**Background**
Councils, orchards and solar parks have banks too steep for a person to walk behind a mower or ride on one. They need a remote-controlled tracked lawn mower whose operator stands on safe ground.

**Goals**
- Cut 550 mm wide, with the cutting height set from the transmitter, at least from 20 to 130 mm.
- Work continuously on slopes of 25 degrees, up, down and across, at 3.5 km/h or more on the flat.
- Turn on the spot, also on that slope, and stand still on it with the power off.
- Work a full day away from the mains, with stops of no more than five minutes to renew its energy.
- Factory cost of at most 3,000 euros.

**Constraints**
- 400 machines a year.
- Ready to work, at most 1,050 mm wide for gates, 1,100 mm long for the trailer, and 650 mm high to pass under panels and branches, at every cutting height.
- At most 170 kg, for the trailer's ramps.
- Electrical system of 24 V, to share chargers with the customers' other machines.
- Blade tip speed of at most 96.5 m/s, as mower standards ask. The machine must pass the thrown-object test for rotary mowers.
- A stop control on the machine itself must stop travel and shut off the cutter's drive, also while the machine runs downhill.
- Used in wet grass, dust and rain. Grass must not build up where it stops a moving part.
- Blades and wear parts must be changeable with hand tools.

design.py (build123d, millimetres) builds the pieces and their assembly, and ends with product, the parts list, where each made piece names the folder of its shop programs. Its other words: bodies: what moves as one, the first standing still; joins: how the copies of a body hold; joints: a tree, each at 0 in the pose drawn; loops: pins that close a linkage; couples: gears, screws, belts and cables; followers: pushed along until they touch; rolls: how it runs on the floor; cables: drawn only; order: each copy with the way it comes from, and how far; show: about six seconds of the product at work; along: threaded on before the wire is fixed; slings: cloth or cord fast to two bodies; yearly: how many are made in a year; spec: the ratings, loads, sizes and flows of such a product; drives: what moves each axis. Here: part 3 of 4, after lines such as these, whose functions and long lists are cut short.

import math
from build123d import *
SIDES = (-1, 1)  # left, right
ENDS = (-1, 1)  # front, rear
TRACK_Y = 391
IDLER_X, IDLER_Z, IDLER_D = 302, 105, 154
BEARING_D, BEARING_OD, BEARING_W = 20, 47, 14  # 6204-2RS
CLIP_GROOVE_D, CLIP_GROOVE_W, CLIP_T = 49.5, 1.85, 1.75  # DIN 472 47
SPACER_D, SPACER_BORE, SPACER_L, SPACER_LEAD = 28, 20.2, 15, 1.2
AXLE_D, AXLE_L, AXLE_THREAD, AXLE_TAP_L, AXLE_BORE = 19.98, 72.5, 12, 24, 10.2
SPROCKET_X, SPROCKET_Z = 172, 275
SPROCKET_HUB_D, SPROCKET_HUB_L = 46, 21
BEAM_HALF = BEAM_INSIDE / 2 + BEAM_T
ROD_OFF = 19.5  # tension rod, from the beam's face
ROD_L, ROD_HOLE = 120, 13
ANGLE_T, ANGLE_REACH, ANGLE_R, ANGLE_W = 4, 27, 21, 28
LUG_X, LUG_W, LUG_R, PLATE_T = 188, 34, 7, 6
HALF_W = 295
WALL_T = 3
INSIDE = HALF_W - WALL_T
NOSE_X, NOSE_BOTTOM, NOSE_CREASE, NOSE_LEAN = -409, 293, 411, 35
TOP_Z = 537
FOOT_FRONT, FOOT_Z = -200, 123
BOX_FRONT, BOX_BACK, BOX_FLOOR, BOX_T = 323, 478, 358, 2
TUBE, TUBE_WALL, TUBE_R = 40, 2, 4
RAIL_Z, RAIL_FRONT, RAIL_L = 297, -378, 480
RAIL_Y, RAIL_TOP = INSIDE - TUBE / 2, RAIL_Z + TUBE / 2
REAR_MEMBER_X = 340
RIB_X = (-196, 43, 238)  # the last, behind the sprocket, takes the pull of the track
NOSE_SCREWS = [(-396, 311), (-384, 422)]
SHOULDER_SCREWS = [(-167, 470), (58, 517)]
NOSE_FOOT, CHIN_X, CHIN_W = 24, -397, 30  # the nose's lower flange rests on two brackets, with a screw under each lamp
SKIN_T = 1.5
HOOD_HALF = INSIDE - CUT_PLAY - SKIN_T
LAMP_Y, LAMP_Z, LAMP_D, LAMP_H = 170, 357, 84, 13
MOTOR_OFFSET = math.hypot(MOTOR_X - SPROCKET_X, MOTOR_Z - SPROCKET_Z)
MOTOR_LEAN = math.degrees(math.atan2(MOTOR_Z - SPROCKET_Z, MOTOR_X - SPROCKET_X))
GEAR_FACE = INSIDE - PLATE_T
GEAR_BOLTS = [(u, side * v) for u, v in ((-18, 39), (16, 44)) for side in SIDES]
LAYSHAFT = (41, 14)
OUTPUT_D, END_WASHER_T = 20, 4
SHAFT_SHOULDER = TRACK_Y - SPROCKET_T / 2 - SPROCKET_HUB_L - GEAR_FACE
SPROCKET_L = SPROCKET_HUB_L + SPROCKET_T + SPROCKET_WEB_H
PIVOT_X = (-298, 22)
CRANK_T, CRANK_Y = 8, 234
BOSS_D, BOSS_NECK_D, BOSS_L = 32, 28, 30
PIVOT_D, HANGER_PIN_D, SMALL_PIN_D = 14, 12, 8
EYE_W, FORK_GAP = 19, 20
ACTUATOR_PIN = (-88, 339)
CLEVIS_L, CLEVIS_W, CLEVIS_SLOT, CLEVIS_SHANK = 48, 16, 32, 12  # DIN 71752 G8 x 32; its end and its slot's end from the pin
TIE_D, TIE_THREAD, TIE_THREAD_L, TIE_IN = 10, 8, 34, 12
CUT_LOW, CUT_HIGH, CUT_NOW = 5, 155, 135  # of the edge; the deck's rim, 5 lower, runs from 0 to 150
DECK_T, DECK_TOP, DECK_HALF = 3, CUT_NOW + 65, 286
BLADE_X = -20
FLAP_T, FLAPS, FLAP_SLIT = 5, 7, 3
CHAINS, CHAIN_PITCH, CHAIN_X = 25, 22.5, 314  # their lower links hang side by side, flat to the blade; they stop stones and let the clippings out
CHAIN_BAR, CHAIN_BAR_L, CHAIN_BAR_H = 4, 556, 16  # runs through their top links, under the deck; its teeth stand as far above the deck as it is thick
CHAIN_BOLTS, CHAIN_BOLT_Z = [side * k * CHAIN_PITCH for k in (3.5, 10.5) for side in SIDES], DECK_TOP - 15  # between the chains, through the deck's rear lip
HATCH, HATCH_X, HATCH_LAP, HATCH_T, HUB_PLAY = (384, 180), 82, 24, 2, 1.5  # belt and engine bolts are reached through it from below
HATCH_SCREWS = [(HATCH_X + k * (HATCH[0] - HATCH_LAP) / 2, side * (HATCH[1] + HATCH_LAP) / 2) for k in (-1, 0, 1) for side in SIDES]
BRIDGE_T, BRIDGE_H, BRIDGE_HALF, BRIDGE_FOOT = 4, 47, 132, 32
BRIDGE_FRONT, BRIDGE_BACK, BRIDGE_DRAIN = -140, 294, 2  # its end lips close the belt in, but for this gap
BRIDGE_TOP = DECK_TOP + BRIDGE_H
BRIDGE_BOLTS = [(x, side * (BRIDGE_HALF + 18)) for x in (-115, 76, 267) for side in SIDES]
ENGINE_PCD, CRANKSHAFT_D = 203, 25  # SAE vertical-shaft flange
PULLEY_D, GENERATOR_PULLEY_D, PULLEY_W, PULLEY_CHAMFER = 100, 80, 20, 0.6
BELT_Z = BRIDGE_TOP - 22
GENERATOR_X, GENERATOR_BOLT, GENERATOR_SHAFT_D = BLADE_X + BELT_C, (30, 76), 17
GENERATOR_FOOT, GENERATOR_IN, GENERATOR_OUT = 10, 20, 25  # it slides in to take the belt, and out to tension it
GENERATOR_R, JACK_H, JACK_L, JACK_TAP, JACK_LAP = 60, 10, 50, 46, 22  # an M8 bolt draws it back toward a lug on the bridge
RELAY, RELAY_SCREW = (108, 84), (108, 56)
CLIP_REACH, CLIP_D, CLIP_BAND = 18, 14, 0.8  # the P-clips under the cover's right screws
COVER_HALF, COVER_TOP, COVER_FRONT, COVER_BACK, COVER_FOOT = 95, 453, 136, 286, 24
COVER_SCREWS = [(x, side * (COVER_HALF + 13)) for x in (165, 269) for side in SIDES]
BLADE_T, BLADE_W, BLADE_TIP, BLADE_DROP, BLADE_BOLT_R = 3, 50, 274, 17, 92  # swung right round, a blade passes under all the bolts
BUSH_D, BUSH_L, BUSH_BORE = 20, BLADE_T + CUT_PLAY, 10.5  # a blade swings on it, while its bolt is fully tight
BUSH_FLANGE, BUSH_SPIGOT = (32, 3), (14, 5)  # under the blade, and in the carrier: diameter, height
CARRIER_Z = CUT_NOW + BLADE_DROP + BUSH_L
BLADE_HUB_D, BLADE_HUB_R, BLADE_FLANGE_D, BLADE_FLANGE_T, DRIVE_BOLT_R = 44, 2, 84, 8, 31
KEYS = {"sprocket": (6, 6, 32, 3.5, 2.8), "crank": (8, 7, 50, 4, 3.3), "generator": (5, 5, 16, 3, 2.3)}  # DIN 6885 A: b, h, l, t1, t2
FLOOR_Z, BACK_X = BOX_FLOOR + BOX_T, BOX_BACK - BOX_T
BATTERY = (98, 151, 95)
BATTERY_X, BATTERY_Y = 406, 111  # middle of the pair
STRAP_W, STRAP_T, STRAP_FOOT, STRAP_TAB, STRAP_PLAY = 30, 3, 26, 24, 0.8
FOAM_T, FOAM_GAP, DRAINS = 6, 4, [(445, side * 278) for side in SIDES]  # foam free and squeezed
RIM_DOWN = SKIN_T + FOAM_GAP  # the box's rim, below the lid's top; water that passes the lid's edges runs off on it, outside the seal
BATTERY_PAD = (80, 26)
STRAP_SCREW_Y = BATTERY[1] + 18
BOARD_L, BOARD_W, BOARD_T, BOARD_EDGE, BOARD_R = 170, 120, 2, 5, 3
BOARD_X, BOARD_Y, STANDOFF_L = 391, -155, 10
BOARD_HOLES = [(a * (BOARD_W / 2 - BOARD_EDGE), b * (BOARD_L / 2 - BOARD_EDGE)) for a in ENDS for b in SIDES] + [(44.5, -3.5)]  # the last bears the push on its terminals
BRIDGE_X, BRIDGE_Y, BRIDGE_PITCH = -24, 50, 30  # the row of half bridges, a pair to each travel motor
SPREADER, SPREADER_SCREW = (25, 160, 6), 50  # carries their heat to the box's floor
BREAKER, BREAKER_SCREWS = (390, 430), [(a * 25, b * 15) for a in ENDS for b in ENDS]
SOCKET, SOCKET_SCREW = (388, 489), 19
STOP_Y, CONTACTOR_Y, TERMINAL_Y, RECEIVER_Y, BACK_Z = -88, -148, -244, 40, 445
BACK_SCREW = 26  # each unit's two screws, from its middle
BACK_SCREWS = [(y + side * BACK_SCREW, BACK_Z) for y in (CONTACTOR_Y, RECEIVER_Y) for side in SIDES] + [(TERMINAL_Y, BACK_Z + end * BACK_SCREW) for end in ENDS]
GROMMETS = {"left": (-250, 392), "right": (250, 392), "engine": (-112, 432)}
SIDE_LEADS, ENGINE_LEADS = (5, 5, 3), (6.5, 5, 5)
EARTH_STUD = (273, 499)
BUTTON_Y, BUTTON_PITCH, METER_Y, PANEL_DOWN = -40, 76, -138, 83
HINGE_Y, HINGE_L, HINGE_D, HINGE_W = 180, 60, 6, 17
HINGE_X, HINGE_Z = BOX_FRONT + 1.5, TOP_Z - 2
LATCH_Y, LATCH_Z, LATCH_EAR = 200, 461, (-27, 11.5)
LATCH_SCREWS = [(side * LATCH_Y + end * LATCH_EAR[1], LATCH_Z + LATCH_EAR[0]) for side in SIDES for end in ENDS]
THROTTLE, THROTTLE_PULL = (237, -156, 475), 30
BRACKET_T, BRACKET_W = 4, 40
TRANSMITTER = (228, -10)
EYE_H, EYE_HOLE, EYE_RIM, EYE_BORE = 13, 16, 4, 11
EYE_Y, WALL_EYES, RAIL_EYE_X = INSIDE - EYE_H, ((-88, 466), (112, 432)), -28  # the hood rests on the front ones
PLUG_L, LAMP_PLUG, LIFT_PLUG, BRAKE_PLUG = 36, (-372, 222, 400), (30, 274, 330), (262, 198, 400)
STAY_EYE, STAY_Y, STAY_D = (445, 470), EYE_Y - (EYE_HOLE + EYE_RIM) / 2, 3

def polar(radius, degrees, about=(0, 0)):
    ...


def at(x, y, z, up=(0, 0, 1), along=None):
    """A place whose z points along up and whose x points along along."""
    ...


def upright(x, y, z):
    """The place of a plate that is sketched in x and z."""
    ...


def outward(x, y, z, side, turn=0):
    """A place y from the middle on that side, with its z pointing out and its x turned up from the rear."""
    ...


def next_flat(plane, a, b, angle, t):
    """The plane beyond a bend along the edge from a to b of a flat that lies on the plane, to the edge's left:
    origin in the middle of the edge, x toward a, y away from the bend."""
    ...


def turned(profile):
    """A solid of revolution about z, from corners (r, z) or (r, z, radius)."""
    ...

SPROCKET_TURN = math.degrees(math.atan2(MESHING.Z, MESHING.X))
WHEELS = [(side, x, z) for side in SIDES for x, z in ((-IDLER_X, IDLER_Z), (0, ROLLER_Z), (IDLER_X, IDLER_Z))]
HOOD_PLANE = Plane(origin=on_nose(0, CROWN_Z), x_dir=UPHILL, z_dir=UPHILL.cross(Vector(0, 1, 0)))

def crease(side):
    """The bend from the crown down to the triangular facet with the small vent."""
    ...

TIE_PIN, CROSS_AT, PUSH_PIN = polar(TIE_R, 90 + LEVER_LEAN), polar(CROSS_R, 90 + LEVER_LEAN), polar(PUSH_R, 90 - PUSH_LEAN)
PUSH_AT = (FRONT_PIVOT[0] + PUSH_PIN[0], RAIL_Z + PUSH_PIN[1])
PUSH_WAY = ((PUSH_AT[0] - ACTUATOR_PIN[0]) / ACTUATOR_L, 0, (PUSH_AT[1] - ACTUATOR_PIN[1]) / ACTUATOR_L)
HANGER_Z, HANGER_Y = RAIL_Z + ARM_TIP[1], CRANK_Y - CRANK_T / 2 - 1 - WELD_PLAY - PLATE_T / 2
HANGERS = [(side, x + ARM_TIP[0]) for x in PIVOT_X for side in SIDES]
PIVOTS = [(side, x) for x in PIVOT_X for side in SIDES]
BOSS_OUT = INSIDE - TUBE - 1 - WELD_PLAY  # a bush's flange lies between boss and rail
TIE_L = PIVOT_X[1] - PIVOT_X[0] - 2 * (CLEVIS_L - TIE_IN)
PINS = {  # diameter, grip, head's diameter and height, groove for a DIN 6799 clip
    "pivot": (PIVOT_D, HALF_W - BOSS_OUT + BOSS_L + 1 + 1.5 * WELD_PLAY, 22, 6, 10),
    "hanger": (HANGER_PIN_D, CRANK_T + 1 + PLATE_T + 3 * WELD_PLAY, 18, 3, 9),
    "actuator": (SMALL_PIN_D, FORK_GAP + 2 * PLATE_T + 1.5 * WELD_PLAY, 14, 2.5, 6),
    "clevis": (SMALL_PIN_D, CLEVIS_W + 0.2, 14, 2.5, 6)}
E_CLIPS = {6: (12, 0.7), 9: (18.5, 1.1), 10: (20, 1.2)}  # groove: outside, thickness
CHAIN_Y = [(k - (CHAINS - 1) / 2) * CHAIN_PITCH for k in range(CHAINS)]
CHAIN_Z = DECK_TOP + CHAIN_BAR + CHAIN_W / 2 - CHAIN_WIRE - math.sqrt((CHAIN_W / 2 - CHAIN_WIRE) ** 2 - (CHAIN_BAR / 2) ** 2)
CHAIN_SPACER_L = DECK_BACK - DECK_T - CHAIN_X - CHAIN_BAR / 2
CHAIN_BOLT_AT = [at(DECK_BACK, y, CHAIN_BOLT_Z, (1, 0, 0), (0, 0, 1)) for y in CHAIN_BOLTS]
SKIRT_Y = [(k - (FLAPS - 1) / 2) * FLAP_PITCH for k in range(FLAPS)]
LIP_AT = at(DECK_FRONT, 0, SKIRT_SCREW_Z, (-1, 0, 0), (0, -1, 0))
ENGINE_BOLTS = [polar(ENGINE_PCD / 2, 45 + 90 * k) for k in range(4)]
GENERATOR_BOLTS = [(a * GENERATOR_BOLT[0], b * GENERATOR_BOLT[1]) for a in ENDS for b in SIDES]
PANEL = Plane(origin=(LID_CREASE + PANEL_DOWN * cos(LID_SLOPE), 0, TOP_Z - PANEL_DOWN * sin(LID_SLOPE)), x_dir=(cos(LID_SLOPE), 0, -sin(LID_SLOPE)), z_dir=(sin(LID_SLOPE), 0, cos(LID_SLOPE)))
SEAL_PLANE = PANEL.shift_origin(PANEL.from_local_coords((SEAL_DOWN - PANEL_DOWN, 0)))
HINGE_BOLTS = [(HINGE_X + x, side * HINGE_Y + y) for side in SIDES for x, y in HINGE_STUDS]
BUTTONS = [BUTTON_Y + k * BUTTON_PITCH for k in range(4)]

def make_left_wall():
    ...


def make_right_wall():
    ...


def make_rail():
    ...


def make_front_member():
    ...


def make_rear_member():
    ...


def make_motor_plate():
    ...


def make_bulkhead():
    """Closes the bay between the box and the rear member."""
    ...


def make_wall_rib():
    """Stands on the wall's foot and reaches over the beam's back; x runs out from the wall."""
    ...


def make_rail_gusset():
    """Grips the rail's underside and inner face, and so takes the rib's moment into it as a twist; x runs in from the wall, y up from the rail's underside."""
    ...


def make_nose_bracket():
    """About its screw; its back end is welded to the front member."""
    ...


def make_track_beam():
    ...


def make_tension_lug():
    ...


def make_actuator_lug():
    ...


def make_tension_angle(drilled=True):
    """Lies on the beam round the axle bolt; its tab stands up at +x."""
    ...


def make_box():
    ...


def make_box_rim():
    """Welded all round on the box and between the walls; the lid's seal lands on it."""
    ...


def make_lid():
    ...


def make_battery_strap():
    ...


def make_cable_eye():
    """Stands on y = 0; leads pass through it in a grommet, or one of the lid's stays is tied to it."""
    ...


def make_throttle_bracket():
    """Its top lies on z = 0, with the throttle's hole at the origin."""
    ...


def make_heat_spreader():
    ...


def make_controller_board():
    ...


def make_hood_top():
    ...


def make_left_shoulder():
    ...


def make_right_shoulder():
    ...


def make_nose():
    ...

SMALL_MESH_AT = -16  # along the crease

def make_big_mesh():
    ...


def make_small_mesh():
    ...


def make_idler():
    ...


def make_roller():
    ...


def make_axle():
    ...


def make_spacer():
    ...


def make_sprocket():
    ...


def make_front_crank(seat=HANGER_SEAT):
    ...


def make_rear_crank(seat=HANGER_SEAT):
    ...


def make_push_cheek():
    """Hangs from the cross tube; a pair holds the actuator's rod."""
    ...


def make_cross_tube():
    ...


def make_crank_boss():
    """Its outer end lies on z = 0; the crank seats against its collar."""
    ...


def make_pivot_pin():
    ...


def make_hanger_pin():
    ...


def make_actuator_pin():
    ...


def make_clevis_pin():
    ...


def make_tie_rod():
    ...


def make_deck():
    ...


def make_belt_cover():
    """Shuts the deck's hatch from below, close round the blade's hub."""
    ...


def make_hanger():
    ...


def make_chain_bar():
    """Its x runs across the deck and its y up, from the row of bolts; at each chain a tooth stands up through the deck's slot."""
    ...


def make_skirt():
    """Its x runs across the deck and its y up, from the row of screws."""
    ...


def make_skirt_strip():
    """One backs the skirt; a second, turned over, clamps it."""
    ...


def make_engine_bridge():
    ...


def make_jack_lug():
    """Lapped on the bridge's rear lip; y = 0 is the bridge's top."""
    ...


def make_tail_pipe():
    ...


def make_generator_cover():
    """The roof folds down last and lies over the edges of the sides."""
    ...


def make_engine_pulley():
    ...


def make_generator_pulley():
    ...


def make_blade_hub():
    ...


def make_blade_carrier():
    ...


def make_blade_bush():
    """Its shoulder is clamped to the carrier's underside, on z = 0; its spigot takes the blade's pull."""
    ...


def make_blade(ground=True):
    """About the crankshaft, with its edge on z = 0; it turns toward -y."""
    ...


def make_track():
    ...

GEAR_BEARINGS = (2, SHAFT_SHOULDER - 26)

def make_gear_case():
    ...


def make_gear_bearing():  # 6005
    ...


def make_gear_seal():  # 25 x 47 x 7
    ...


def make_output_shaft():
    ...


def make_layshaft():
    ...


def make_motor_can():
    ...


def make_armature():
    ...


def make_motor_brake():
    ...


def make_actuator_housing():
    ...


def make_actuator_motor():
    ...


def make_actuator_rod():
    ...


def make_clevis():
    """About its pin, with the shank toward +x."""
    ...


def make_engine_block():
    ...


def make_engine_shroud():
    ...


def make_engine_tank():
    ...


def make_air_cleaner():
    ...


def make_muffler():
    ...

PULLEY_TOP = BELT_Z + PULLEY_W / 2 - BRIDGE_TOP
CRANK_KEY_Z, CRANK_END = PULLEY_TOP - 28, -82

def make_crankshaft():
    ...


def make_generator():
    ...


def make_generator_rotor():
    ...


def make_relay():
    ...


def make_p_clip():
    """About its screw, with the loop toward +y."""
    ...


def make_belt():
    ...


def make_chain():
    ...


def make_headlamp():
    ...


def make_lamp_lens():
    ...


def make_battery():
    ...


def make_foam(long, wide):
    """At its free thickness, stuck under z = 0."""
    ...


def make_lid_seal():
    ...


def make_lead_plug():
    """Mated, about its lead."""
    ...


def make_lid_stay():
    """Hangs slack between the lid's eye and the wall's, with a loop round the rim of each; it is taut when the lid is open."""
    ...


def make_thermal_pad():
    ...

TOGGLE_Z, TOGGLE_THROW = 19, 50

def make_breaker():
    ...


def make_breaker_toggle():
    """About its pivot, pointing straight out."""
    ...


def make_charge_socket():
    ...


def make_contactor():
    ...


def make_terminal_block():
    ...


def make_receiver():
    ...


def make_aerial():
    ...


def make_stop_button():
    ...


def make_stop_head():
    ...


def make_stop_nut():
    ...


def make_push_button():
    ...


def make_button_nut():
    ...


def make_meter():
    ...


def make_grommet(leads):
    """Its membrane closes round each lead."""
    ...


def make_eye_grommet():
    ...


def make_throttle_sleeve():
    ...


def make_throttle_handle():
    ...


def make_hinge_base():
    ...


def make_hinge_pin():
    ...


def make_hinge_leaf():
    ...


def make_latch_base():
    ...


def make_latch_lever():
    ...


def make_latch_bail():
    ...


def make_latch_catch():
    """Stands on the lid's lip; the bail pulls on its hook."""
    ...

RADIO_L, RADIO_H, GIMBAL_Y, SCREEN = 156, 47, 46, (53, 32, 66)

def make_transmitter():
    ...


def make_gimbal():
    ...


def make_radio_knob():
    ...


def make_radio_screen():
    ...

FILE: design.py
def make_radio_handle():
    with BuildPart() as handle:
        with BuildLine():
            FilletPolyline((0, -42, 0), (-34, -42, 0), (-34, 42, 0), (0, 42, 0), radius=9)
        with BuildSketch(Plane.YZ):
            with Locations((-42, 0)):
                Circle(2)
        sweep()
    return handle.part


# ---------------------------------------------------------------- bought: standard parts

HEX = {4: (7, 2.8, 3.2, 5), 5: (8, 3.5, 4.7, 6.2), 8: (13, 5.3, 6.8, 9.2), 10: (16, 6.4, 8.4, 11.4), 12: (18, 7.5, 10.8, 14.4)}  # across flats, bolt head, nut, lock nut
FLANGES = {5: (8, 5.4, 11.8, 1), 6: (10, 6.6, 14.2, 1.1), 8: (13, 8.1, 18, 1.2), 10: (15, 9.2, 22.3, 1.5)}  # DIN 6921: across flats, head, flange, its edge
PITCHES = {3: 0.5, 4: 0.7, 5: 0.8, 6: 1, 8: 1.25, 10: 1.5, 12: 1.75}


def hexagon(flats, high, both=True):
    """Stands on z = 0, with its corners turned off."""
    corner, cut = flats / math.sqrt(3), 0.062 * flats
    with BuildPart() as part:
        with BuildSketch():
            RegularPolygon(flats / 2, 6, major_radius=False)
        extrude(amount=high)
        add(turned([(0, 0), (flats / 2 if both else corner, 0), (corner + 0.1, cut), (corner + 0.1, high - cut), (flats / 2, high), (0, high)]), mode=Mode.INTERSECT)
    return part.part


def shank(d, length):
    tip = min(0.6, 0.12 * d)
    return turned([(0, 0), (d / 2, 0), (d / 2, tip - length), (d / 2 - tip, -length), (0, -length)])


def make_stud(d, length):
    """Self-clinching; its head lies flush in the sheet, on z = 0."""
    with BuildPart() as stud:
        add(shank(d, length).mirror(Plane.XY))
    return stud.part


def make_hex_bolt(d, length):
    with BuildPart() as bolt:
        add([hexagon(*HEX[d][:2]), shank(d, length)])
    return bolt.part


def make_flange_bolt(d, length):
    flats, high, flange, edge = FLANGES[d]
    with BuildPart() as bolt:
        add([hexagon(flats, high, False), shank(d, length)])
        add(turned([(0, 0), (flange / 2, 0), (flange / 2, edge), (flats / 2 - 0.5, edge + 0.25 * (flange - flats)), (0, edge + 0.25 * (flange - flats))]))
    return bolt.part


def make_cap_screw(d, length):
    with BuildPart() as screw:
        add([turned([(0, 0), (6.5, 0), (6.5, d - 0.8), (5.8, d), (0, d)]), shank(d, length)])
        with BuildSketch(Plane.XY.offset(d)):
            RegularPolygon(3, 6, major_radius=False)
        extrude(amount=-4.4, mode=Mode.SUBTRACT)
    return screw.part


def make_pan_screw(d, length):
    head, high = {3: (5.6, 2.4), 4: (8, 3.1), 5: (9.5, 3.7)}[d]
    with BuildPart() as screw:
        add([turned([(0, 0), (head / 2, 0), (head / 2, high, 0.55 * high), (0, high)]), shank(d, length)])
        with Locations((0, 0, high)):
            with PolarLocations(0, 2, 0, 180):
                Box(head / 2, d / 5, high, mode=Mode.SUBTRACT)
    return screw.part


def make_nut(d, high=None):
    with BuildPart() as nut:
        add(hexagon(HEX[d][0], high or HEX[d][2]))
        Hole(d / 2)
    return nut.part


def make_lock_nut(d):
    flats, _, high, whole = HEX[d]
    with BuildPart() as nut:
        add([hexagon(flats, high), turned([(0, high), (0.47 * flats, high), (0.4 * flats, whole), (0, whole)])])
        Hole(d / 2)
    return nut.part


def make_weld_nut():  # DIN 929 M8
    with BuildPart() as nut:
        add([hexagon(14, 6.5, False), ring(8, 10.5, 0, -0.9)])
        Hole(4)
    return nut.part


def ring(bore, outside, high, low=0):
    return turned([(bore / 2, low), (outside / 2, low), (outside / 2, high), (bore / 2, high)])


def make_clinch_nut(d):
    body, high, neck = {4: (7.9, 2, 5.4), 5: (8.7, 2, 6.4), 6: (11, 4, 8.7)}[d]
    return turned([(d / 2, -0.9), (neck / 2, -0.9), (neck / 2, 0), (body / 2, 0), (body / 2, high), (d / 2, high)])


def make_bush(bore, flange, length):
    """Its flange seats on z = 0."""
    r, seat = bore / 2, bore / 2 + 1.04  # oversize for an H7 seat
    return turned([(r, 1), (flange / 2, 1), (flange / 2, 0), (seat, 0), (seat, 1.8 - length), (r + 0.5, 1 - length), (r, 1 - length)])


def make_key(key):
    wide, high, long = KEYS[key][:3]
    with BuildPart() as part:
        with BuildSketch():
            SlotOverall(long, wide)
        extrude(amount=high)
        chamfer(part.edges().filter_by(Plane.XY), 0.3)
    return part.part


def make_e_clip(groove):
    outside, t = E_CLIPS[groove]
    with BuildPart() as clip:
        with BuildSketch():
            Circle(outside / 2)
            Circle(groove / 2, mode=Mode.SUBTRACT)
            Polygon((0, -0.42 * groove), (outside, -0.42 * groove), (outside, 0.42 * groove), (0, 0.42 * groove), align=None, mode=Mode.SUBTRACT)
        extrude(amount=t)
    return clip.part


def make_circlip():
    r = CLIP_GROOVE_D / 2
    with BuildPart() as clip:
        with BuildSketch():
            Circle(r)
            with Locations((0, -0.9)):
                Circle(r - 3.5, mode=Mode.SUBTRACT)
            with Locations((-6.2, -19.5), (6.2, -19.5)):
                Circle(3.2)
                Circle(1.25, mode=Mode.SUBTRACT)
            Rectangle(7.3, 2 * r, align=(Align.CENTER, Align.MAX), mode=Mode.SUBTRACT)
        extrude(amount=CLIP_T)
    return clip.part


# ---------------------------------------------------------------- places

FORK = [RAIL_Y + end * (FORK_GAP + PLATE_T) / 2 for end in ENDS]
TENSIONERS = [(end, side * (TRACK_Y + face * BEAM_HALF), side * face) for side in SIDES for end in ENDS for face in (1, -1)]  # at both ends of an idler's axle: end, y of the beam's face, way out of it
ROD_NUTS = (IDLER_X - ANGLE_REACH - ANGLE_T, LUG_X + PLATE_T / 2 + 6, LUG_X - PLATE_T / 2)
WHEEL_AT = [outward(x, TRACK_Y, z, side) for side, x, z in WHEELS]
SEATS = [place * Rot(flip, 0, 0) for place in WHEEL_AT for flip in (0, 180)]
ANGLED = [x != 0 for _, x, _ in WHEELS for _ in SIDES]  # the axle's end lies under an angle
AXLE_SEAT = [seat * Pos(0, 0, BEAM_HALF + ANGLE_T * angled) for seat, angled in zip(SEATS, ANGLED)]
GEARBOX_AT = [outward(SPROCKET_X, GEAR_FACE, SPROCKET_Z, side, MOTOR_LEAN) for side in SIDES]
OUTPUT_AT = [outward(SPROCKET_X, GEAR_FACE, SPROCKET_Z, side, SPROCKET_TURN) for side in SIDES]
ACTUATOR_AT = [at(ACTUATOR_PIN[0], side * RAIL_Y, ACTUATOR_PIN[1], (PUSH_WAY[2], 0, -PUSH_WAY[0]), PUSH_WAY) for side in SIDES]
TIE_Z = RAIL_Z + TIE_PIN[1]
CLEVIS_AT = [Location((x + TIE_PIN[0], side * CRANK_Y, TIE_Z), (0, 0, 0 if x == PIVOT_X[0] else 180)) for side, x in PIVOTS]
HEAD_DOWN = (0, 0, -1)
PIN_AT = {
    "pivot": [outward(x, HALF_W, RAIL_Z, side, -90) for side, x in PIVOTS],
    "hanger": [at(x, side * (HANGER_Y - PLATE_T / 2), HANGER_Z, (0, -side, 0), (-1, 0, 0)) for side, x in HANGERS],
    "clevis": [at(x + TIE_PIN[0], side * (CRANK_Y - CLEVIS_W / 2), TIE_Z, (0, -side, 0), HEAD_DOWN) for side, x in PIVOTS],
    "actuator": [at(ACTUATOR_PIN[0], side * (FORK[0] - PLATE_T / 2), ACTUATOR_PIN[1], (0, -side, 0), (-1, 0, 0)) for side in SIDES]
    + [outward(PUSH_AT[0], FORK[1] + PLATE_T / 2, PUSH_AT[1], side, 90) for side in SIDES]}
CLIP_AT = {kind: [place * Pos(0, 0, -PINS[kind][1] - E_CLIPS[PINS[kind][4]][1]) for place in places] for kind, places in PIN_AT.items()}
ENGINE_AT, GENERATOR_AT = Pos(BLADE_X, 0, BRIDGE_TOP), Pos(GENERATOR_X, 0, BRIDGE_TOP)
HOOD_SCREWS = [(side, x, z) for side in SIDES for x, z in NOSE_SCREWS + SHOULDER_SCREWS]
LAMP_AT = [at(NOSE_X, side * LAMP_Y, LAMP_Z, (-1, 0, 0), (0, 0, 1)) for side in SIDES]
LEDS = [(0, 0)] + [polar(23, 72 * k) for k in range(5)]
BOARD_Z = BOX_FLOOR + STANDOFF_L
BREAKER_AT, SOCKET_AT = outward(BREAKER[0], INSIDE, BREAKER[1], -1), outward(SOCKET[0], HALF_W, SOCKET[1], -1)
GROMMET_AT = [at(BOX_FRONT, y, z, (-1, 0, 0), (0, 0, 1)) for y, z in GROMMETS.values()]
STOP_AT = at(BOX_BACK, STOP_Y, BACK_Z, (1, 0, 0))
LATCH_AT = [at(BOX_BACK, side * LATCH_Y, LATCH_Z, (1, 0, 0), (0, 0, 1)) for side in SIDES]
RADIO_AT = Pos(*TRANSMITTER, COVER_TOP)
CHIN_AT = [Pos(CHIN_X, side * LAMP_Y, NOSE_BOTTOM) for side in SIDES]
SWING_AT = [Pos(BLADE_X + end * BLADE_BOLT_R, 0, CARRIER_Z) for end in ENDS]
EYE_AT = [*[at(x, side * INSIDE, z, (1, 0, 0), (0, 0, side)) for side in SIDES for x, z in WALL_EYES],
          *[at(RAIL_EYE_X, side * RAIL_Y, RAIL_TOP, (1, 0, 0)) for side in SIDES],
          *[at(STAY_EYE[0], side * INSIDE, STAY_EYE[1], (0, 0, 1), (-side, 0, 0)) for side in SIDES],
          *[PANEL.location * at(0, side * STAY_Y, -SKIN_T, (0, 1, 0)) for side in SIDES]]
LEAD_EYES = len(EYE_AT) - 4  # the last four take the lid's stays
PLUG_AT = [at(x, side * y, z, way) for (x, y, z), way in ((LAMP_PLUG, (0, 1, 0)), (LIFT_PLUG, (1, 0, 0)), (BRAKE_PLUG, (0, 1, 0))) for side in SIDES]
FLIP = Rot(180, 0, 0)


def key_place(d, key, z):
    return at(d / 2 - KEYS[key][3], 0, z, (1, 0, 0), (0, 0, 1))


if __name__ == "__main__":
    rail, motor_plate, wall_rib, track_beam = make_rail(), make_motor_plate(), make_wall_rib(), make_track_beam()
    tension_lug, actuator_lug, tension_angle = make_tension_lug(), make_actuator_lug(), make_tension_angle()
    idler, roller, axle, spacer, sprocket, track = make_idler(), make_roller(), make_axle(), make_spacer(), make_sprocket(), make_track()
    inner_ring, outer_ring, circlip = ring(BEARING_D, 28.6, BEARING_W), ring(29.2, BEARING_OD, BEARING_W), make_circlip()
    gear_case, motor_can, motor_brake, armature, layshaft = make_gear_case(), make_motor_can(), make_motor_brake(), make_armature(), make_layshaft()
    output_shaft, gear_bearing, gear_seal = make_output_shaft(), make_gear_bearing(), make_gear_seal()
    front_crank, rear_crank, push_cheek, crank_boss, hanger = make_front_crank(), make_rear_crank(), make_push_cheek(), make_crank_boss(), make_hanger()
    pivot_pin, hanger_pin, actuator_pin, clevis_pin = make_pivot_pin(), make_hanger_pin(), make_actuator_pin(), make_clevis_pin()
    pivot_bush, hanger_bush, tie_rod, clevis = make_bush(PIVOT_D, 22, 12), make_bush(HANGER_PIN_D, 20, 9), make_tie_rod(), make_clevis()
    actuator_housing, actuator_motor, actuator_rod = make_actuator_housing(), make_actuator_motor(), make_actuator_rod()
    blade, chain, small_mesh, headlamp, lamp_lens = make_blade(), make_chain(), make_small_mesh(), make_headlamp(), make_lamp_lens()
    battery, grommet, push_button, button_nut, gimbal, radio_knob = make_battery(), make_grommet(SIDE_LEADS), make_push_button(), make_button_nut(), make_gimbal(), make_radio_knob()
    hinge_base, hinge_moving, hinge_pin, lid_stay = make_hinge_base(), make_hinge_leaf(), make_hinge_pin(), make_lid_stay()
    latch_base, latch_lever, latch_bail, latch_catch = make_latch_base(), make_latch_lever(), make_latch_bail(), make_latch_catch()
    flange_bolt = {size: make_flange_bolt(*size) for size in ((5, 10), (6, 12), (6, 16), (8, 16), (8, 20), (8, 25), (8, 40), (10, 30), (10, 40))}
    hex_bolt = {length: make_hex_bolt(AXLE_THREAD, length) for length in (25, 30, ROD_L)}
    pan_screw = {size: make_pan_screw(*size) for size in ((3, 6), (4, 6), (4, 8), (4, 12), (5, 25))}
    lock_nut = {d: make_lock_nut(d) for d in (4, 5, 8, 10)}
    nut = {8: make_nut(8), 10: make_nut(10, 5), 12: make_nut(12, 6)}
    clinch_nut = {d: make_clinch_nut(d) for d in (4, 5, 6)}
    e_clip = {groove: make_e_clip(groove) for groove in E_CLIPS}
    axle_washer, sprocket_washer, sprocket_screw, sprocket_key = ring(13, 24, 2.5), ring(8.4, 30, END_WASHER_T), make_cap_screw(8, 25), make_key("sprocket")
    standoff, skirt_strip, weld_nut, p_clip = ring(3, 4.2, STANDOFF_L), make_skirt_strip(), make_weld_nut(), make_p_clip()
    cable_eye, eye_grommet, battery_pad, lead_plug = make_cable_eye(), make_eye_grommet(), make_foam(*BATTERY_PAD), make_lead_plug()
    rail_gusset, nose_bracket, blade_bush, hinge_washer = make_rail_gusset(), make_nose_bracket(), make_blade_bush(), ring(4.1, 12, 1.5)
    bar_spacer = ring(8.4, 14, CHAIN_SPACER_L)

    assembly = Compound(children=[
        Pos(0, -HALF_W, 0) * make_left_wall(),  # Left wall-1
        Pos(0, HALF_W, 0) * make_right_wall(),  # Right wall-1
        *[Pos(RAIL_FRONT + RAIL_L / 2, side * RAIL_Y, RAIL_Z) * rail for side in SIDES],  # Rail
        at(RAIL_FRONT + TUBE / 2, 0, RAIL_Z, (1, 0, 0)) * make_front_member(),  # Front member-1
        at(REAR_MEMBER_X, 0, RAIL_Z, (1, 0, 0)) * make_rear_member(),  # Rear member-1
        *[upright(0, side * (INSIDE - PLATE_T / 2), 0) * motor_plate for side in SIDES],  # Motor plate

        *[at(x, side * HALF_W, FOOT_Z + WALL_T, (side, 0, 0), (0, side, 0)) * wall_rib for side in SIDES for x in RIB_X],  # Wall rib
        *[at(RIB_X[0], side * INSIDE, RAIL_Z - TUBE / 2, (-side, 0, 0), (0, -side, 0)) * rail_gusset for side in SIDES],  # Rail gusset
        *[place * Pos(0, 0, -WALL_T / 2) * nose_bracket for place in CHIN_AT],  # Nose bracket
        *[Pos(0, side * TRACK_Y, 0) * track_beam for side in SIDES],  # Track beam
        *[at(end * LUG_X, y, IDLER_Z, (-out, 0, 0), (0, 0, 1)) * tension_lug for end, y, out in TENSIONERS],  # Tension lug
        *[upright(ACTUATOR_PIN[0], side * y, RAIL_TOP) * actuator_lug for side in SIDES for y in FORK],  # Actuator lug
        Pos(0, 0, 0) * make_box(),  # Box-1
        Pos(0, 0, 0) * make_box_rim(),  # Box rim-1
        at(BOX_FRONT, *EARTH_STUD, (1, 0, 0)) * make_stud(4, 12),  # Earth stud-1
        at(BOX_FRONT + BOX_T, *EARTH_STUD, (1, 0, 0)) * lock_nut[4],  # Earth nut-1
        at(BOX_FRONT + 3 * BOX_T, 0, (BOX_FLOOR + RAIL_TOP) / 2, (1, 0, 0)) * make_bulkhead(),  # Bulkhead-1
        Pos(THROTTLE) * make_throttle_bracket(),  # Throttle bracket-1

        Pos(0, 0, 0) * make_hood_top(),  # Hood top-1
        Pos(0, 0, 0) * make_left_shoulder(),  # Left shoulder-1
        Pos(0, 0, 0) * make_right_shoulder(),  # Right shoulder-1
        Pos(0, 0, 0) * make_nose(),  # Nose-1
        HOOD_PLANE.location * make_big_mesh(),  # Big mesh-1
        *[next_flat(*crease(side)).location * Location((side * SMALL_MESH_AT, 0, 0), (0, 0, -90)) * small_mesh for side in SIDES],  # Small mesh
        *[at(x, side * HOOD_HALF, z, (0, -side, 0)) * clinch_nut[6] for side, x, z in HOOD_SCREWS],  # Hood nut
        *[outward(x, HALF_W, z, side) * flange_bolt[6, 12] for side, x, z in HOOD_SCREWS],  # Hood screw
        *[place * Pos(0, 0, SKIN_T) * clinch_nut[6] for place in CHIN_AT],  # Nose nut
        *[place * Pos(0, 0, -WALL_T) * FLIP * flange_bolt[6, 12] for place in CHIN_AT],  # Nose screw
        *[place * headlamp for place in LAMP_AT],  # Headlamp
        *[place * Pos(x, y, LAMP_H - 5) * lamp_lens for place in LAMP_AT for x, y in LEDS],  # Lamp lens
        *[place * FLIP * Pos(0, 0, SKIN_T) * nut[10] for place in LAMP_AT],  # Lamp nut

        *[place * idler for place, (_, x, _) in zip(WHEEL_AT, WHEELS) if x],  # Idler
        *[place * roller for place, (_, x, _) in zip(WHEEL_AT, WHEELS) if not x],  # Roller
        *[place * axle for place in WHEEL_AT],  # Axle
        *[place * Pos(0, 0, k * (SPACER_L + BEARING_W)) * spacer for place in WHEEL_AT for k in (1, 0, -1)],  # Spacer
        *[seat * Pos(0, 0, SPACER_L / 2) * inner_ring for seat in SEATS],  # Bearing inner ring
        *[seat * Pos(0, 0, SPACER_L / 2) * outer_ring for seat in SEATS],  # Bearing outer ring
        *[seat * Pos(0, 0, SPACER_L / 2 + BEARING_W) * circlip for seat in SEATS],  # Circlip
        *[seat * axle_washer for seat in AXLE_SEAT],  # Axle washer
        *[seat * Pos(0, 0, 2.5) * hex_bolt[25] for seat, angled in zip(AXLE_SEAT, ANGLED) if not angled],  # Axle bolt
        *[seat * Pos(0, 0, 2.5) * hex_bolt[30] for seat, angled in zip(AXLE_SEAT, ANGLED) if angled],  # Long axle bolt
        *[at(end * IDLER_X, y, IDLER_Z, (0, out, 0), (-end, 0, 0)) * tension_angle for end, y, out in TENSIONERS],  # Tension angle
        *[at(end * (IDLER_X - ANGLE_REACH), y + out * ROD_OFF, IDLER_Z, (end, 0, 0), (0, 0, 1)) * hex_bolt[ROD_L] for end, y, out in TENSIONERS],  # Tension bolt
        *[at(end * x, y + out * ROD_OFF, IDLER_Z, (-end, 0, 0), (0, 0, 1)) * nut[12] for end, y, out in TENSIONERS for x in ROD_NUTS],  # Tension nut

        *[place * gear_case for place in GEARBOX_AT],  # Gear case
        *[place * Pos(MOTOR_OFFSET, 0) * motor_can for place in GEARBOX_AT],  # Travel motor
        *[place * Pos(MOTOR_OFFSET, 0) * motor_brake for place in GEARBOX_AT],  # Motor brake
        *[place * Pos(MOTOR_OFFSET, 0) * armature for place in GEARBOX_AT],  # Armature
        *[place * Pos(LAYSHAFT) * layshaft for place in GEARBOX_AT],  # Layshaft
        *[place * Pos(0, 0, z) * gear_bearing for place in GEARBOX_AT for z in GEAR_BEARINGS],  # Gearbox bearing
        *[place * Pos(0, 0, GEAR_BEARINGS[1] + 12) * gear_seal for place in GEARBOX_AT],  # Gearbox seal
        *[place * output_shaft for place in OUTPUT_AT],  # Output shaft
        *[place * Pos(u, v, PLATE_T + WALL_T) * flange_bolt[8, 25] for place in GEARBOX_AT for u, v in GEAR_BOLTS],  # Gearbox bolt
        *[place * key_place(OUTPUT_D, "sprocket", SHAFT_SHOULDER + SPROCKET_L / 2 - 1) * sprocket_key for place in OUTPUT_AT],  # Sprocket key
        *[place * Pos(0, 0, SHAFT_SHOULDER + SPROCKET_HUB_L) * sprocket for place in OUTPUT_AT],  # Sprocket
        *[place * Pos(0, 0, SHAFT_SHOULDER + SPROCKET_L) * sprocket_washer for place in OUTPUT_AT],  # Sprocket washer
        *[place * Pos(0, 0, SHAFT_SHOULDER + SPROCKET_L + END_WASHER_T) * sprocket_screw for place in OUTPUT_AT],  # Sprocket screw
        *[Pos(0, side * TRACK_Y, 0) * track for side in SIDES],  # Track

        *[upright(PIVOT_X[0], side * CRANK_Y, RAIL_Z) * front_crank for side in SIDES],  # Front crank
        *[upright(PIVOT_X[1], side * CRANK_Y, RAIL_Z) * rear_crank for side in SIDES],  # Rear crank
        upright(PIVOT_X[0] + CROSS_AT[0], 0, RAIL_Z + CROSS_AT[1]) * make_cross_tube(),  # Cross tube-1
        *[upright(PIVOT_X[0], side * y, RAIL_Z) * push_cheek for side in SIDES for y in FORK],  # Push cheek
        *[outward(x, BOSS_OUT, RAIL_Z, side) * crank_boss for side, x in PIVOTS],  # Crank boss
        *[outward(x, BOSS_OUT, RAIL_Z, side) * end * pivot_bush for side, x in PIVOTS for end in (Pos(0, 0, 0), Pos(0, 0, -BOSS_L) * FLIP)],  # Pivot bush
        *[at(x, side * (CRANK_Y - CRANK_T / 2), HANGER_Z, (0, -side, 0)) * hanger_bush for side, x in HANGERS],  # Hanger bush
        *[place * pivot_pin for place in PIN_AT["pivot"]],  # Pivot pin
        *[place * e_clip[10] for place in CLIP_AT["pivot"]],  # Pivot clip
        *[place * hanger_pin for place in PIN_AT["hanger"]],  # Hanger pin
        *[place * e_clip[9] for place in CLIP_AT["hanger"]],  # Hanger clip
        *[at(sum(PIVOT_X) / 2 + TIE_PIN[0], side * CRANK_Y, TIE_Z, (1, 0, 0)) * tie_rod for side in SIDES],  # Tie rod
        *[place * clevis for place in CLEVIS_AT],  # Clevis
        *[place * at(CLEVIS_L, 0, 0, (1, 0, 0)) * nut[8] for place in CLEVIS_AT],  # Clevis nut
        *[place * clevis_pin for place in PIN_AT["clevis"]],  # Clevis pin
        *[place * e_clip[6] for place in CLIP_AT["clevis"]],  # Clevis clip
        *[place * actuator_housing for place in ACTUATOR_AT],  # Actuator housing
        *[place * actuator_motor for place in ACTUATOR_AT],  # Actuator motor
        *[place * actuator_rod for place in ACTUATOR_AT],  # Actuator rod
        *[place * actuator_pin for place in PIN_AT["actuator"]],  # Actuator pin
        *[place * e_clip[6] for place in CLIP_AT["actuator"]],  # Actuator clip

        Pos(0, 0, 0) * make_deck(),  # Deck-1
        *[upright(x, side * HANGER_Y, DECK_TOP) * hanger for side, x in HANGERS],  # Hanger
        LIP_AT * Pos(0, 0, WALL_T / 2) * skirt_strip,  # Backing strip-1
        LIP_AT * Pos(0, 0, WALL_T + FLAP_T / 2) * make_skirt(),  # Skirt-1
        LIP_AT * Location((0, 0, 1.5 * WALL_T + FLAP_T), (0, 0, 180)) * skirt_strip,  # Skirt strip-1
        *[LIP_AT * Pos(y, 0, 2 * WALL_T + FLAP_T) * pan_screw[5, 25] for y in SKIRT_Y],  # Skirt screw
        *[LIP_AT * Pos(y, 0, -DECK_T) * FLIP * lock_nut[5] for y in SKIRT_Y],  # Skirt nut
        Pos(0, 0, DECK_TOP - DECK_T - HATCH_T / 2) * make_belt_cover(),  # Belt cover-1
        *[Pos(x, y, DECK_TOP) * clinch_nut[6] for x, y in HATCH_SCREWS],  # Belt cover nut
        *[Pos(x, y, DECK_TOP - DECK_T - HATCH_T) * FLIP * flange_bolt[6, 12] for x, y in HATCH_SCREWS],  # Belt cover screw
        *[Pos(CHAIN_X, y, CHAIN_Z) * chain for y in CHAIN_Y],  # Guard chain
        at(CHAIN_X, 0, CHAIN_BOLT_Z, (1, 0, 0)) * make_chain_bar(),  # Chain bar-1
        *[place * Pos(0, 0, -DECK_T - CHAIN_SPACER_L) * bar_spacer for place in CHAIN_BOLT_AT],  # Bar spacer
        *[place * flange_bolt[8, 40] for place in CHAIN_BOLT_AT],  # Bar bolt
        *[place * Pos(0, 0, -DECK_T - CHAIN_SPACER_L - CHAIN_BAR) * FLIP * lock_nut[8] for place in CHAIN_BOLT_AT],  # Bar nut
        Pos(0, 0, 0) * make_engine_bridge(),  # Engine bridge-1
        at(BRIDGE_BACK + PLATE_T / 2, 0, BRIDGE_TOP, (1, 0, 0)) * make_jack_lug(),  # Jack lug-1
        at(BRIDGE_BACK + PLATE_T, 0, BRIDGE_TOP + JACK_H, (1, 0, 0)) * make_hex_bolt(8, JACK_L),  # Jack bolt-1
        *[Pos(x, y, DECK_TOP - DECK_T) * FLIP * flange_bolt[8, 20] for x, y in BRIDGE_BOLTS],  # Bridge bolt
        *[Pos(x, y, DECK_TOP + BRIDGE_T) * lock_nut[8] for x, y in BRIDGE_BOLTS],  # Bridge nut
        ENGINE_AT * make_engine_block(),  # Engine block-1
        ENGINE_AT * make_engine_shroud(),  # Engine shroud-1
        ENGINE_AT * make_engine_tank(),  # Fuel tank-1
        ENGINE_AT * make_air_cleaner(),  # Air cleaner-1
        ENGINE_AT * make_muffler(),  # Muffler-1
        ENGINE_AT * make_tail_pipe(),  # Tail pipe-1
        ENGINE_AT * make_crankshaft(),  # Crankshaft-1
        *[ENGINE_AT * Pos(x, y, -BRIDGE_T) * FLIP * flange_bolt[8, 20] for x, y in ENGINE_BOLTS],  # Engine bolt
        ENGINE_AT * key_place(CRANKSHAFT_D, "crank", CRANK_KEY_Z) * make_key("crank"),  # Crankshaft key-1
        Pos(BLADE_X, 0, BELT_Z) * make_engine_pulley(),  # Engine pulley-1
        Pos(BLADE_X, 0, CARRIER_Z + PLATE_T) * make_blade_hub(),  # Blade hub-1
        Pos(BLADE_X, 0, CARRIER_Z + PLATE_T / 2) * make_blade_carrier(),  # Blade carrier-1
        Pos(BLADE_X, 0, CARRIER_Z) * FLIP * flange_bolt[10, 40],  # Centre bolt-1
        *[Pos(BLADE_X, side * DRIVE_BOLT_R, CARRIER_Z) * FLIP * flange_bolt[8, 16] for side in SIDES],  # Carrier bolt
        *[Location((BLADE_X, 0, CUT_NOW), (0, 0, 90 - end * 90)) * blade for end in ENDS],  # Blade
        *[place * blade_bush for place in SWING_AT],  # Blade bush
        *[place * Pos(0, 0, -BUSH_L - BUSH_FLANGE[1]) * FLIP * flange_bolt[10, 30] for place in SWING_AT],  # Blade bolt
        *[place * Pos(0, 0, PLATE_T) * lock_nut[10] for place in SWING_AT],  # Blade nut
        GENERATOR_AT * make_generator(),  # Generator-1
        GENERATOR_AT * make_generator_rotor(),  # Generator rotor-1
        *[GENERATOR_AT * Pos(x, y, -BRIDGE_T) * FLIP * weld_nut for x, y in GENERATOR_BOLTS],  # Generator nut
        *[GENERATOR_AT * Pos(x, y, GENERATOR_FOOT) * flange_bolt[8, 25] for x, y in GENERATOR_BOLTS],  # Generator bolt
        GENERATOR_AT * key_place(GENERATOR_SHAFT_D, "generator", PULLEY_TOP - 9.5) * make_key("generator"),  # Generator key-1
        Pos(GENERATOR_X, 0, BELT_Z) * make_generator_pulley(),  # Generator pulley-1
        Pos(GENERATOR_X, 0, BELT_Z - PULLEY_W / 2) * FLIP * ring(6.4, 25, 1.5),  # Pulley washer-1
        Pos(GENERATOR_X, 0, BELT_Z - PULLEY_W / 2 - 1.5) * FLIP * flange_bolt[6, 16],  # Pulley bolt-1
        Pos(BLADE_X, 0, BELT_Z) * make_belt(),  # V-belt-1
        Pos(0, 0, 0) * make_generator_cover(),  # Generator cover-1
        *[Pos(x, y, BRIDGE_TOP - BRIDGE_T) * FLIP * clinch_nut[6] for x, y in COVER_SCREWS],  # Cover nut
        *[Pos(x, y, BRIDGE_TOP + SKIN_T) * p_clip for x, y in COVER_SCREWS if y > 0],  # Loom clip
        *[Pos(x, y, BRIDGE_TOP + SKIN_T + 2 * CLIP_BAND * (y > 0)) * flange_bolt[6, 12] for x, y in COVER_SCREWS],  # Cover screw
        Pos(*RELAY, BRIDGE_TOP) * make_relay(),  # Ignition relay-1
        Pos(*RELAY_SCREW, BRIDGE_TOP - BRIDGE_T) * FLIP * clinch_nut[5],  # Relay nut-1
        Pos(*RELAY_SCREW, BRIDGE_TOP + 1.5) * flange_bolt[5, 10],  # Relay screw-1

        *[Pos(BATTERY_X, BATTERY_Y + side * BATTERY[1] / 2, FLOOR_Z) * battery for side in SIDES],  # Battery
        Pos(BATTERY_X, BATTERY_Y, FLOOR_Z) * make_battery_strap(),  # Battery strap-1
        *[Pos(BATTERY_X, BATTERY_Y + side * BATTERY[1] / 2, FLOOR_Z + BATTERY[2] + FOAM_GAP) * battery_pad for side in SIDES],  # Battery pad
        *[Pos(BATTERY_X, BATTERY_Y + side * STRAP_SCREW_Y, BOX_FLOOR) * FLIP * clinch_nut[5] for side in SIDES],  # Strap nut
        *[Pos(BATTERY_X, BATTERY_Y + side * STRAP_SCREW_Y, FLOOR_Z + STRAP_T) * flange_bolt[5, 10] for side in SIDES],  # Strap screw
        *[Pos(BOARD_X + x, BOARD_Y + y, BOX_FLOOR) * standoff for x, y in BOARD_HOLES],  # Standoff
        Pos(BOARD_X + BRIDGE_X, BOARD_Y, FLOOR_Z + SPREADER[2] / 2) * make_heat_spreader(),  # Heat spreader-1
        *[Pos(BOARD_X + BRIDGE_X, BOARD_Y + side * SPREADER_SCREW, BOX_FLOOR) * FLIP * pan_screw[4, 8] for side in SIDES],  # Spreader screw
        Pos(BOARD_X + BRIDGE_X, BOARD_Y, FLOOR_Z + SPREADER[2]) * make_thermal_pad(),  # Thermal pad-1
        Pos(BOARD_X, BOARD_Y, BOARD_Z) * make_controller_board(),  # Controller board-1
        *[Pos(BOARD_X + x, BOARD_Y + y, BOARD_Z + BOARD_T) * pan_screw[3, 6] for x, y in BOARD_HOLES],  # Board screw
        BREAKER_AT * make_breaker(),  # Breaker-1
        BREAKER_AT * Location((0, -5, TOGGLE_Z), (TOGGLE_THROW / 2, 0, 0)) * make_breaker_toggle(),  # Breaker toggle-1
        *[BREAKER_AT * Pos(x, y, WALL_T) * pan_screw[4, 8] for x, y in BREAKER_SCREWS],  # Breaker screw
        SOCKET_AT * make_charge_socket(),  # Charge socket-1
        *[SOCKET_AT * Pos(end * SOCKET_SCREW, 0, 3) * pan_screw[4, 12] for end in ENDS],  # Socket screw
        *[SOCKET_AT * Pos(end * SOCKET_SCREW, 0, -WALL_T) * FLIP * lock_nut[4] for end in ENDS],  # Socket nut
        at(BACK_X, CONTACTOR_Y, BACK_Z, (-1, 0, 0)) * make_contactor(),  # Contactor-1
        at(BACK_X, TERMINAL_Y, BACK_Z, (-1, 0, 0), (0, 0, 1)) * make_terminal_block(),  # Terminal block-1
        at(BACK_X, RECEIVER_Y, BACK_Z, (-1, 0, 0)) * make_receiver(),  # Receiver-1
        *[at(BOX_BACK, y, z, (1, 0, 0)) * pan_screw[4, 8] for y, z in BACK_SCREWS],  # Back screw
        at(BOX_BACK, RECEIVER_Y, BACK_Z, (1, 0, 0), (0, 0, 1)) * make_aerial(),  # Aerial-1
        STOP_AT * make_stop_button(),  # Stop button-1
        STOP_AT * make_stop_head(),  # Stop head-1
        STOP_AT * Pos(0, 0, -BOX_T) * FLIP * make_stop_nut(),  # Stop nut-1
        *[place * grommet for place in GROMMET_AT[:2]],  # Grommet
        GROMMET_AT[2] * make_grommet(ENGINE_LEADS),  # Engine grommet-1
        Pos(THROTTLE) * make_throttle_sleeve(),  # Throttle sleeve-1
        Pos(THROTTLE) * make_throttle_handle(),  # Throttle handle-1
        Pos(THROTTLE) * Pos(0, 0, -BRACKET_T) * FLIP * nut[10],  # Throttle nut-1

        Pos(0, 0, 0) * make_lid(),  # Lid-1
        SEAL_PLANE.location * Pos(0, 0, -SKIN_T) * make_lid_seal(),  # Lid seal-1
        *[place * cable_eye for place in EYE_AT],  # Cable eye
        *[place * Pos(0, EYE_H) * eye_grommet for place in EYE_AT[:LEAD_EYES]],  # Eye grommet
        *[place * lead_plug for place in PLUG_AT],  # Lead plug
        *[Pos(0, side * STAY_Y, 0) * lid_stay for side in SIDES],  # Lid stay
        *[Pos(HINGE_X, side * HINGE_Y, HINGE_Z) * hinge_base for side in SIDES],  # Hinge base
        *[Pos(HINGE_X, side * HINGE_Y, HINGE_Z) * hinge_moving for side in SIDES],  # Hinge leaf
        *[outward(HINGE_X, HINGE_Y - HINGE_L / 2, HINGE_Z, side) * hinge_pin for side in SIDES],  # Hinge pin
        *[Pos(x, y, TOP_Z - RIM_DOWN - BOX_T) * FLIP * hinge_washer for x, y in HINGE_BOLTS],  # Hinge washer
        *[Pos(x, y, TOP_Z - RIM_DOWN - BOX_T - 1.5) * FLIP * lock_nut[4] for x, y in HINGE_BOLTS],  # Hinge nut
        *[PANEL.location * Pos(0, y, 0) * push_button for y in BUTTONS],  # Push button
        *[PANEL.location * Pos(0, y, -SKIN_T) * FLIP * button_nut for y in BUTTONS],  # Button nut
        PANEL.location * Pos(0, METER_Y, 0) * make_meter(),  # Meter-1
        *[place * latch_catch for place in LATCH_AT],  # Latch catch
        *[place * latch_base for place in LATCH_AT],  # Latch base
        *[place * latch_lever for place in LATCH_AT],  # Latch lever
        *[place * latch_bail for place in LATCH_AT],  # Latch bail
        *[at(BACK_X, y, z, (-1, 0, 0)) * clinch_nut[4] for y, z in LATCH_SCREWS],  # Latch nut
        *[at(BOX_BACK + 1, y, z, (1, 0, 0)) * pan_screw[4, 6] for y, z in LATCH_SCREWS],  # Latch screw

        RADIO_AT * make_transmitter(),  # Transmitter-1
        *[RADIO_AT * Pos(0, side * GIMBAL_Y, RADIO_H - 12) * gimbal for side in SIDES],  # Gimbal
        *[RADIO_AT * Pos(x, side * y, RADIO_H) * radio_knob for side in SIDES for x, y in ((-30, 10), (-48, 60))],  # Radio knob
        RADIO_AT * Pos(SCREEN[0], 0, RADIO_H - 1) * make_radio_screen(),  # Radio screen-1
        RADIO_AT * Pos(-RADIO_L / 2, 0, 12) * make_radio_handle(),  # Radio handle-1
    ])


# ---------------------------------------------------------------- product

ORANGE, BLACK, ZINC = "#ee7443 paint", "#1c1c1e paint", "zinc steel"
S235, S355, DC01, BAR = "mild steel S235", "structural steel S355", "steel DC01", "free-cutting steel 11SMnPb30"
GEARMOTOR = "brushed DC gear motor 24 V 600 W with two-stage spur gearbox 30:1 and spring-applied brake"
ACTUATOR = "linear actuator 24 V 40 W, 1500 N, 6 mm/s, stroke 50, self-locking lead screw, adjustable limit switches"
ENGINE = "petrol engine 196 cc, 4.8 kW, vertical shaft 25 mm, 24 V starter with solenoid, recoil start, muffler with spark arrester"
GENERATOR = "permanent-magnet generator 28 V 2000 W with rectifier, regulator, slotted feet and an M8 hole for a draw bolt"
HEADLAMP = "LED headlamp 84 mm, 24 V 6 W, M10 stud"
BREAKER_UNIT = "DC circuit breaker, 2 poles, 125 A, with steel panel clips"
STOP = "one-piece emergency stop button, 22 mm hole, 40 mm head, twist release, 2 NC, 24 V 6 A, IP65"
THROTTLE_UNIT = "T-handle throttle control with friction lock, M10 sleeve"
LATCH = "toggle latch 60 mm with wire bail and side ears, zinc steel, 500 N"
HINGE = f"steel butt hinge {HINGE_L} x {2 * HINGE_W}, one leaf to weld and one with two M4 studs, stainless pin"
BEARING = "sealed ball bearing 6204-2RS, 20 x 47 x 14"
RADIO = "twin-stick radio transmitter 2.4 GHz"


def one(name, *numbers):
    return [f"{name}-{k}" for k in numbers or (1,)]


def every(name, count):
    return one(name, *range(1, count + 1))


def firsts(*names, k=1):
    return [f"{name}-{k}" for name in names]


def thread(male, d, start, end, pitch=None):
    """start and end: points, or heights on the piece's z axis."""
    start, end = [list(p) if isinstance(p, tuple) else [0, 0, p] for p in (start, end)]
    return {"male": male, "d": d, "pitch": pitch or PITCHES[d], "from": start, "to": end}


def made(name, material, finish, **more):
    return {name: {"folder": name.lower().replace(" ", "_"), "material": material, "finish": finish, **more}}


def bought(name, what, material, finish, grams, *threads, **more):
    return {name: {"bought": what, "material": material, "finish": finish, "grams": grams, **({"threads": list(threads)} if threads else {}), **more}}


def standard(what, *names):
    return {name: {"bought": what} for name in names}


def flanged(d, length, grams, *names):
    what = f"hex flange bolt M{d} x {length}, class 8.8, zinc plated, DIN 6921"
    return {name: bought(name, what, "steel", ZINC, grams, thread(True, d, -2 * PITCHES[d], -length))[name] for name in names}


def tapped(d, spots, start, end):
    return [thread(False, d, (x, y, start), (x, y, end)) for x, y in spots]


BACK_INSERTS = tapped(4, [(side * BACK_SCREW, 0) for side in SIDES], 0, 7)
PIECES = {
    **made("Left wall", S235, ORANGE), **made("Right wall", S235, ORANGE), **made("Rail", S235, ORANGE),
    **made("Front member", S235, ORANGE), **made("Rear member", S235, ORANGE), **made("Motor plate", S235, ORANGE),
    **made("Wall rib", S355, ORANGE), **made("Track beam", S355, ORANGE), **made("Tension lug", S235, ORANGE),
    **made("Actuator lug", S235, ORANGE), **made("Box", DC01, ORANGE), **made("Bulkhead", DC01, ORANGE), **made("Throttle bracket", S235, ORANGE),
    **made("Rail gusset", S235, ORANGE), **made("Nose bracket", S235, ORANGE), **made("Box rim", DC01, ORANGE),
    **made("Hood top", DC01, ORANGE), **made("Left shoulder", DC01, ORANGE), **made("Right shoulder", DC01, ORANGE), **made("Nose", DC01, ORANGE),
    **made("Big mesh", DC01, ORANGE), **made("Small mesh", DC01, ORANGE), **made("Lid", DC01, ORANGE),
    **made("Idler", "ductile iron", BLACK), **made("Roller", "ductile iron", BLACK), **made("Sprocket", "ductile iron", ZINC),
    **made("Axle", "steel C45", "blackened steel", threads=[thread(False, AXLE_THREAD, end * AXLE_L / 2, end * (AXLE_L / 2 - AXLE_TAP_L)) for end in ENDS]),
    **made("Spacer", BAR, ZINC), **made("Tension angle", S355, BLACK),
    **made("Front crank", S235, BLACK), **made("Rear crank", S235, BLACK), **made("Cross tube", S355, BLACK),
    **made("Push cheek", S235, BLACK), **made("Crank boss", S235, BLACK),
    **made("Pivot pin", "steel C45", ZINC), **made("Hanger pin", "steel C45", ZINC), **made("Actuator pin", "steel C45", ZINC), **made("Clevis pin", "steel C45", ZINC),
    **made("Tie rod", BAR, ZINC, threads=[thread(True, 8, end * TIE_L / 2, end * (TIE_L / 2 - TIE_THREAD_L + 2)) for end in ENDS]),
    **made("Deck", S235, BLACK), **made("Hanger", S235, BLACK), **made("Chain bar", S235, BLACK),
    **made("Skirt", "rubber NR", "black rubber"), **made("Skirt strip", S235, BLACK), **made("Backing strip", S235, ORANGE, folder="skirt_strip"),
    **made("Engine bridge", S235, BLACK), **made("Jack lug", S235, BLACK), **made("Belt cover", DC01, BLACK), **made("Tail pipe", S235, BLACK), **made("Cable eye", S235, ORANGE),
    **made("Generator cover", DC01, BLACK), **made("Engine pulley", "steel C45", "blackened steel"), **made("Generator pulley", "steel C45", "blackened steel"),
    **made("Blade hub", "steel C45", "blackened steel", threads=tapped(8, [(0, side * DRIVE_BOLT_R) for side in SIDES], 0, BLADE_FLANGE_T)),
    **made("Blade carrier", S355, BLACK), **made("Blade", "alloy steel 42CrMo4", BLACK), **made("Blade bush", "steel C45", "blackened steel"),
    **made("Battery strap", S235, ZINC), **made("Controller board", "FR4", "green plastic"),
    **made("Heat spreader", "aluminium 6061-T6", "aluminium", threads=tapped(4, [(0, side * SPREADER_SCREW) for side in SIDES], -SPREADER[2] / 2, SPREADER[2] / 2)),

    **bought("Track", "rubber track 148 x 60 x 32 with steel cores and cords", "rubber", "#3a3c40 rubber", 9500),
    **bought("Gear case", GEARMOTOR, "aluminium", "#a9adb3 paint", 1500, *tapped(8, GEAR_BOLTS, 0, -20)),
    **bought("Travel motor", GEARMOTOR, "steel", BLACK, 1500), **bought("Motor brake", GEARMOTOR, "steel", BLACK, 450),
    **bought("Armature", GEARMOTOR, "steel", "steel", 1200), **bought("Layshaft", GEARMOTOR, "steel", "steel", 180),
    **bought("Output shaft", GEARMOTOR, "steel", "steel", 800, thread(False, 8, SHAFT_SHOULDER + SPROCKET_L - 1, SHAFT_SHOULDER + SPROCKET_L - 25)),
    **bought("Gearbox bearing", GEARMOTOR, "steel", "steel", 80), **bought("Gearbox seal", GEARMOTOR, "rubber NBR", "black rubber", 12),
    **bought("Actuator housing", ACTUATOR, "aluminium", "aluminium", 650), **bought("Actuator motor", ACTUATOR, "steel", "chrome", 300),
    **bought("Actuator rod", ACTUATOR, "stainless steel", "chrome", 200),

    **bought("Clevis", "clevis DIN 71752 G8 x 32, zinc steel", "steel", ZINC, 54, thread(False, 8, (CLEVIS_L, 0, 0), (CLEVIS_SLOT, 0, 0))),
    **bought("Engine block", ENGINE, "aluminium", "#55585c paint", 9400, *tapped(8, ENGINE_BOLTS, 0, 20)),
    **bought("Engine shroud", ENGINE, "PP", "black plastic", 1300), **bought("Fuel tank", ENGINE, "HDPE", "black plastic", 500),
    **bought("Air cleaner", ENGINE, "PP", "black plastic", 700), **bought("Muffler", ENGINE, "steel", BLACK, 900),
    **bought("Crankshaft", ENGINE, "steel", "steel", 1200, thread(False, 10, CRANK_END, CRANK_END + 34)),
    **bought("Generator", GENERATOR, "aluminium", "aluminium", 2900, thread(False, 8, (GENERATOR_R, 0, JACK_H), (GENERATOR_R - JACK_TAP, 0, JACK_H))),
    **bought("Generator rotor", GENERATOR, "steel", "steel", 1600, thread(False, 6, PULLEY_TOP - PULLEY_W + 1, PULLEY_TOP - PULLEY_W + 19)),
    **bought("V-belt", "cogged V-belt AX28, 13 x 8, inside length 710", "rubber", "black rubber", 78, flexible=True),
    **bought("Generator nut", "hexagon weld nut DIN 929 M8, plain steel", "steel", BLACK, 6, thread(False, 8, -0.9, 6.5)),
    **bought("Ignition relay", "sealed changeover relay 24 V 20 A with plug and mounting tab, coil 2 W", "PA6", "black plastic", 45),
    **bought("Loom clip", "lined P-clip for a 14 mm loom, 15 wide, M6", "steel", ZINC, 8),
    **bought("Lead plug", "sealed two-pole plug and socket, keyed, 24 V 10 A, crimped on its lead", "PA6", "black plastic", 9),
    **bought("Lid stay", "braided polyester cord 3 mm, 2 kN, with a loop at each end", "fabric", "black fabric", 4, flexible=True),
    **bought("Guard chain", "long-link chain DIN 5685 C 5 x 35, two links, plain steel", "steel", BLACK, 30),
    **bought("Bar spacer", "spacer tube for M8, 14 x 8.4 x 21, plain steel", "steel", BLACK, 16),
    **bought("Headlamp", HEADLAMP, "aluminium", "#a3a19c paint", 130, thread(True, 10, 0, -14)), **bought("Lamp lens", HEADLAMP, "PC", "white plastic", 2),
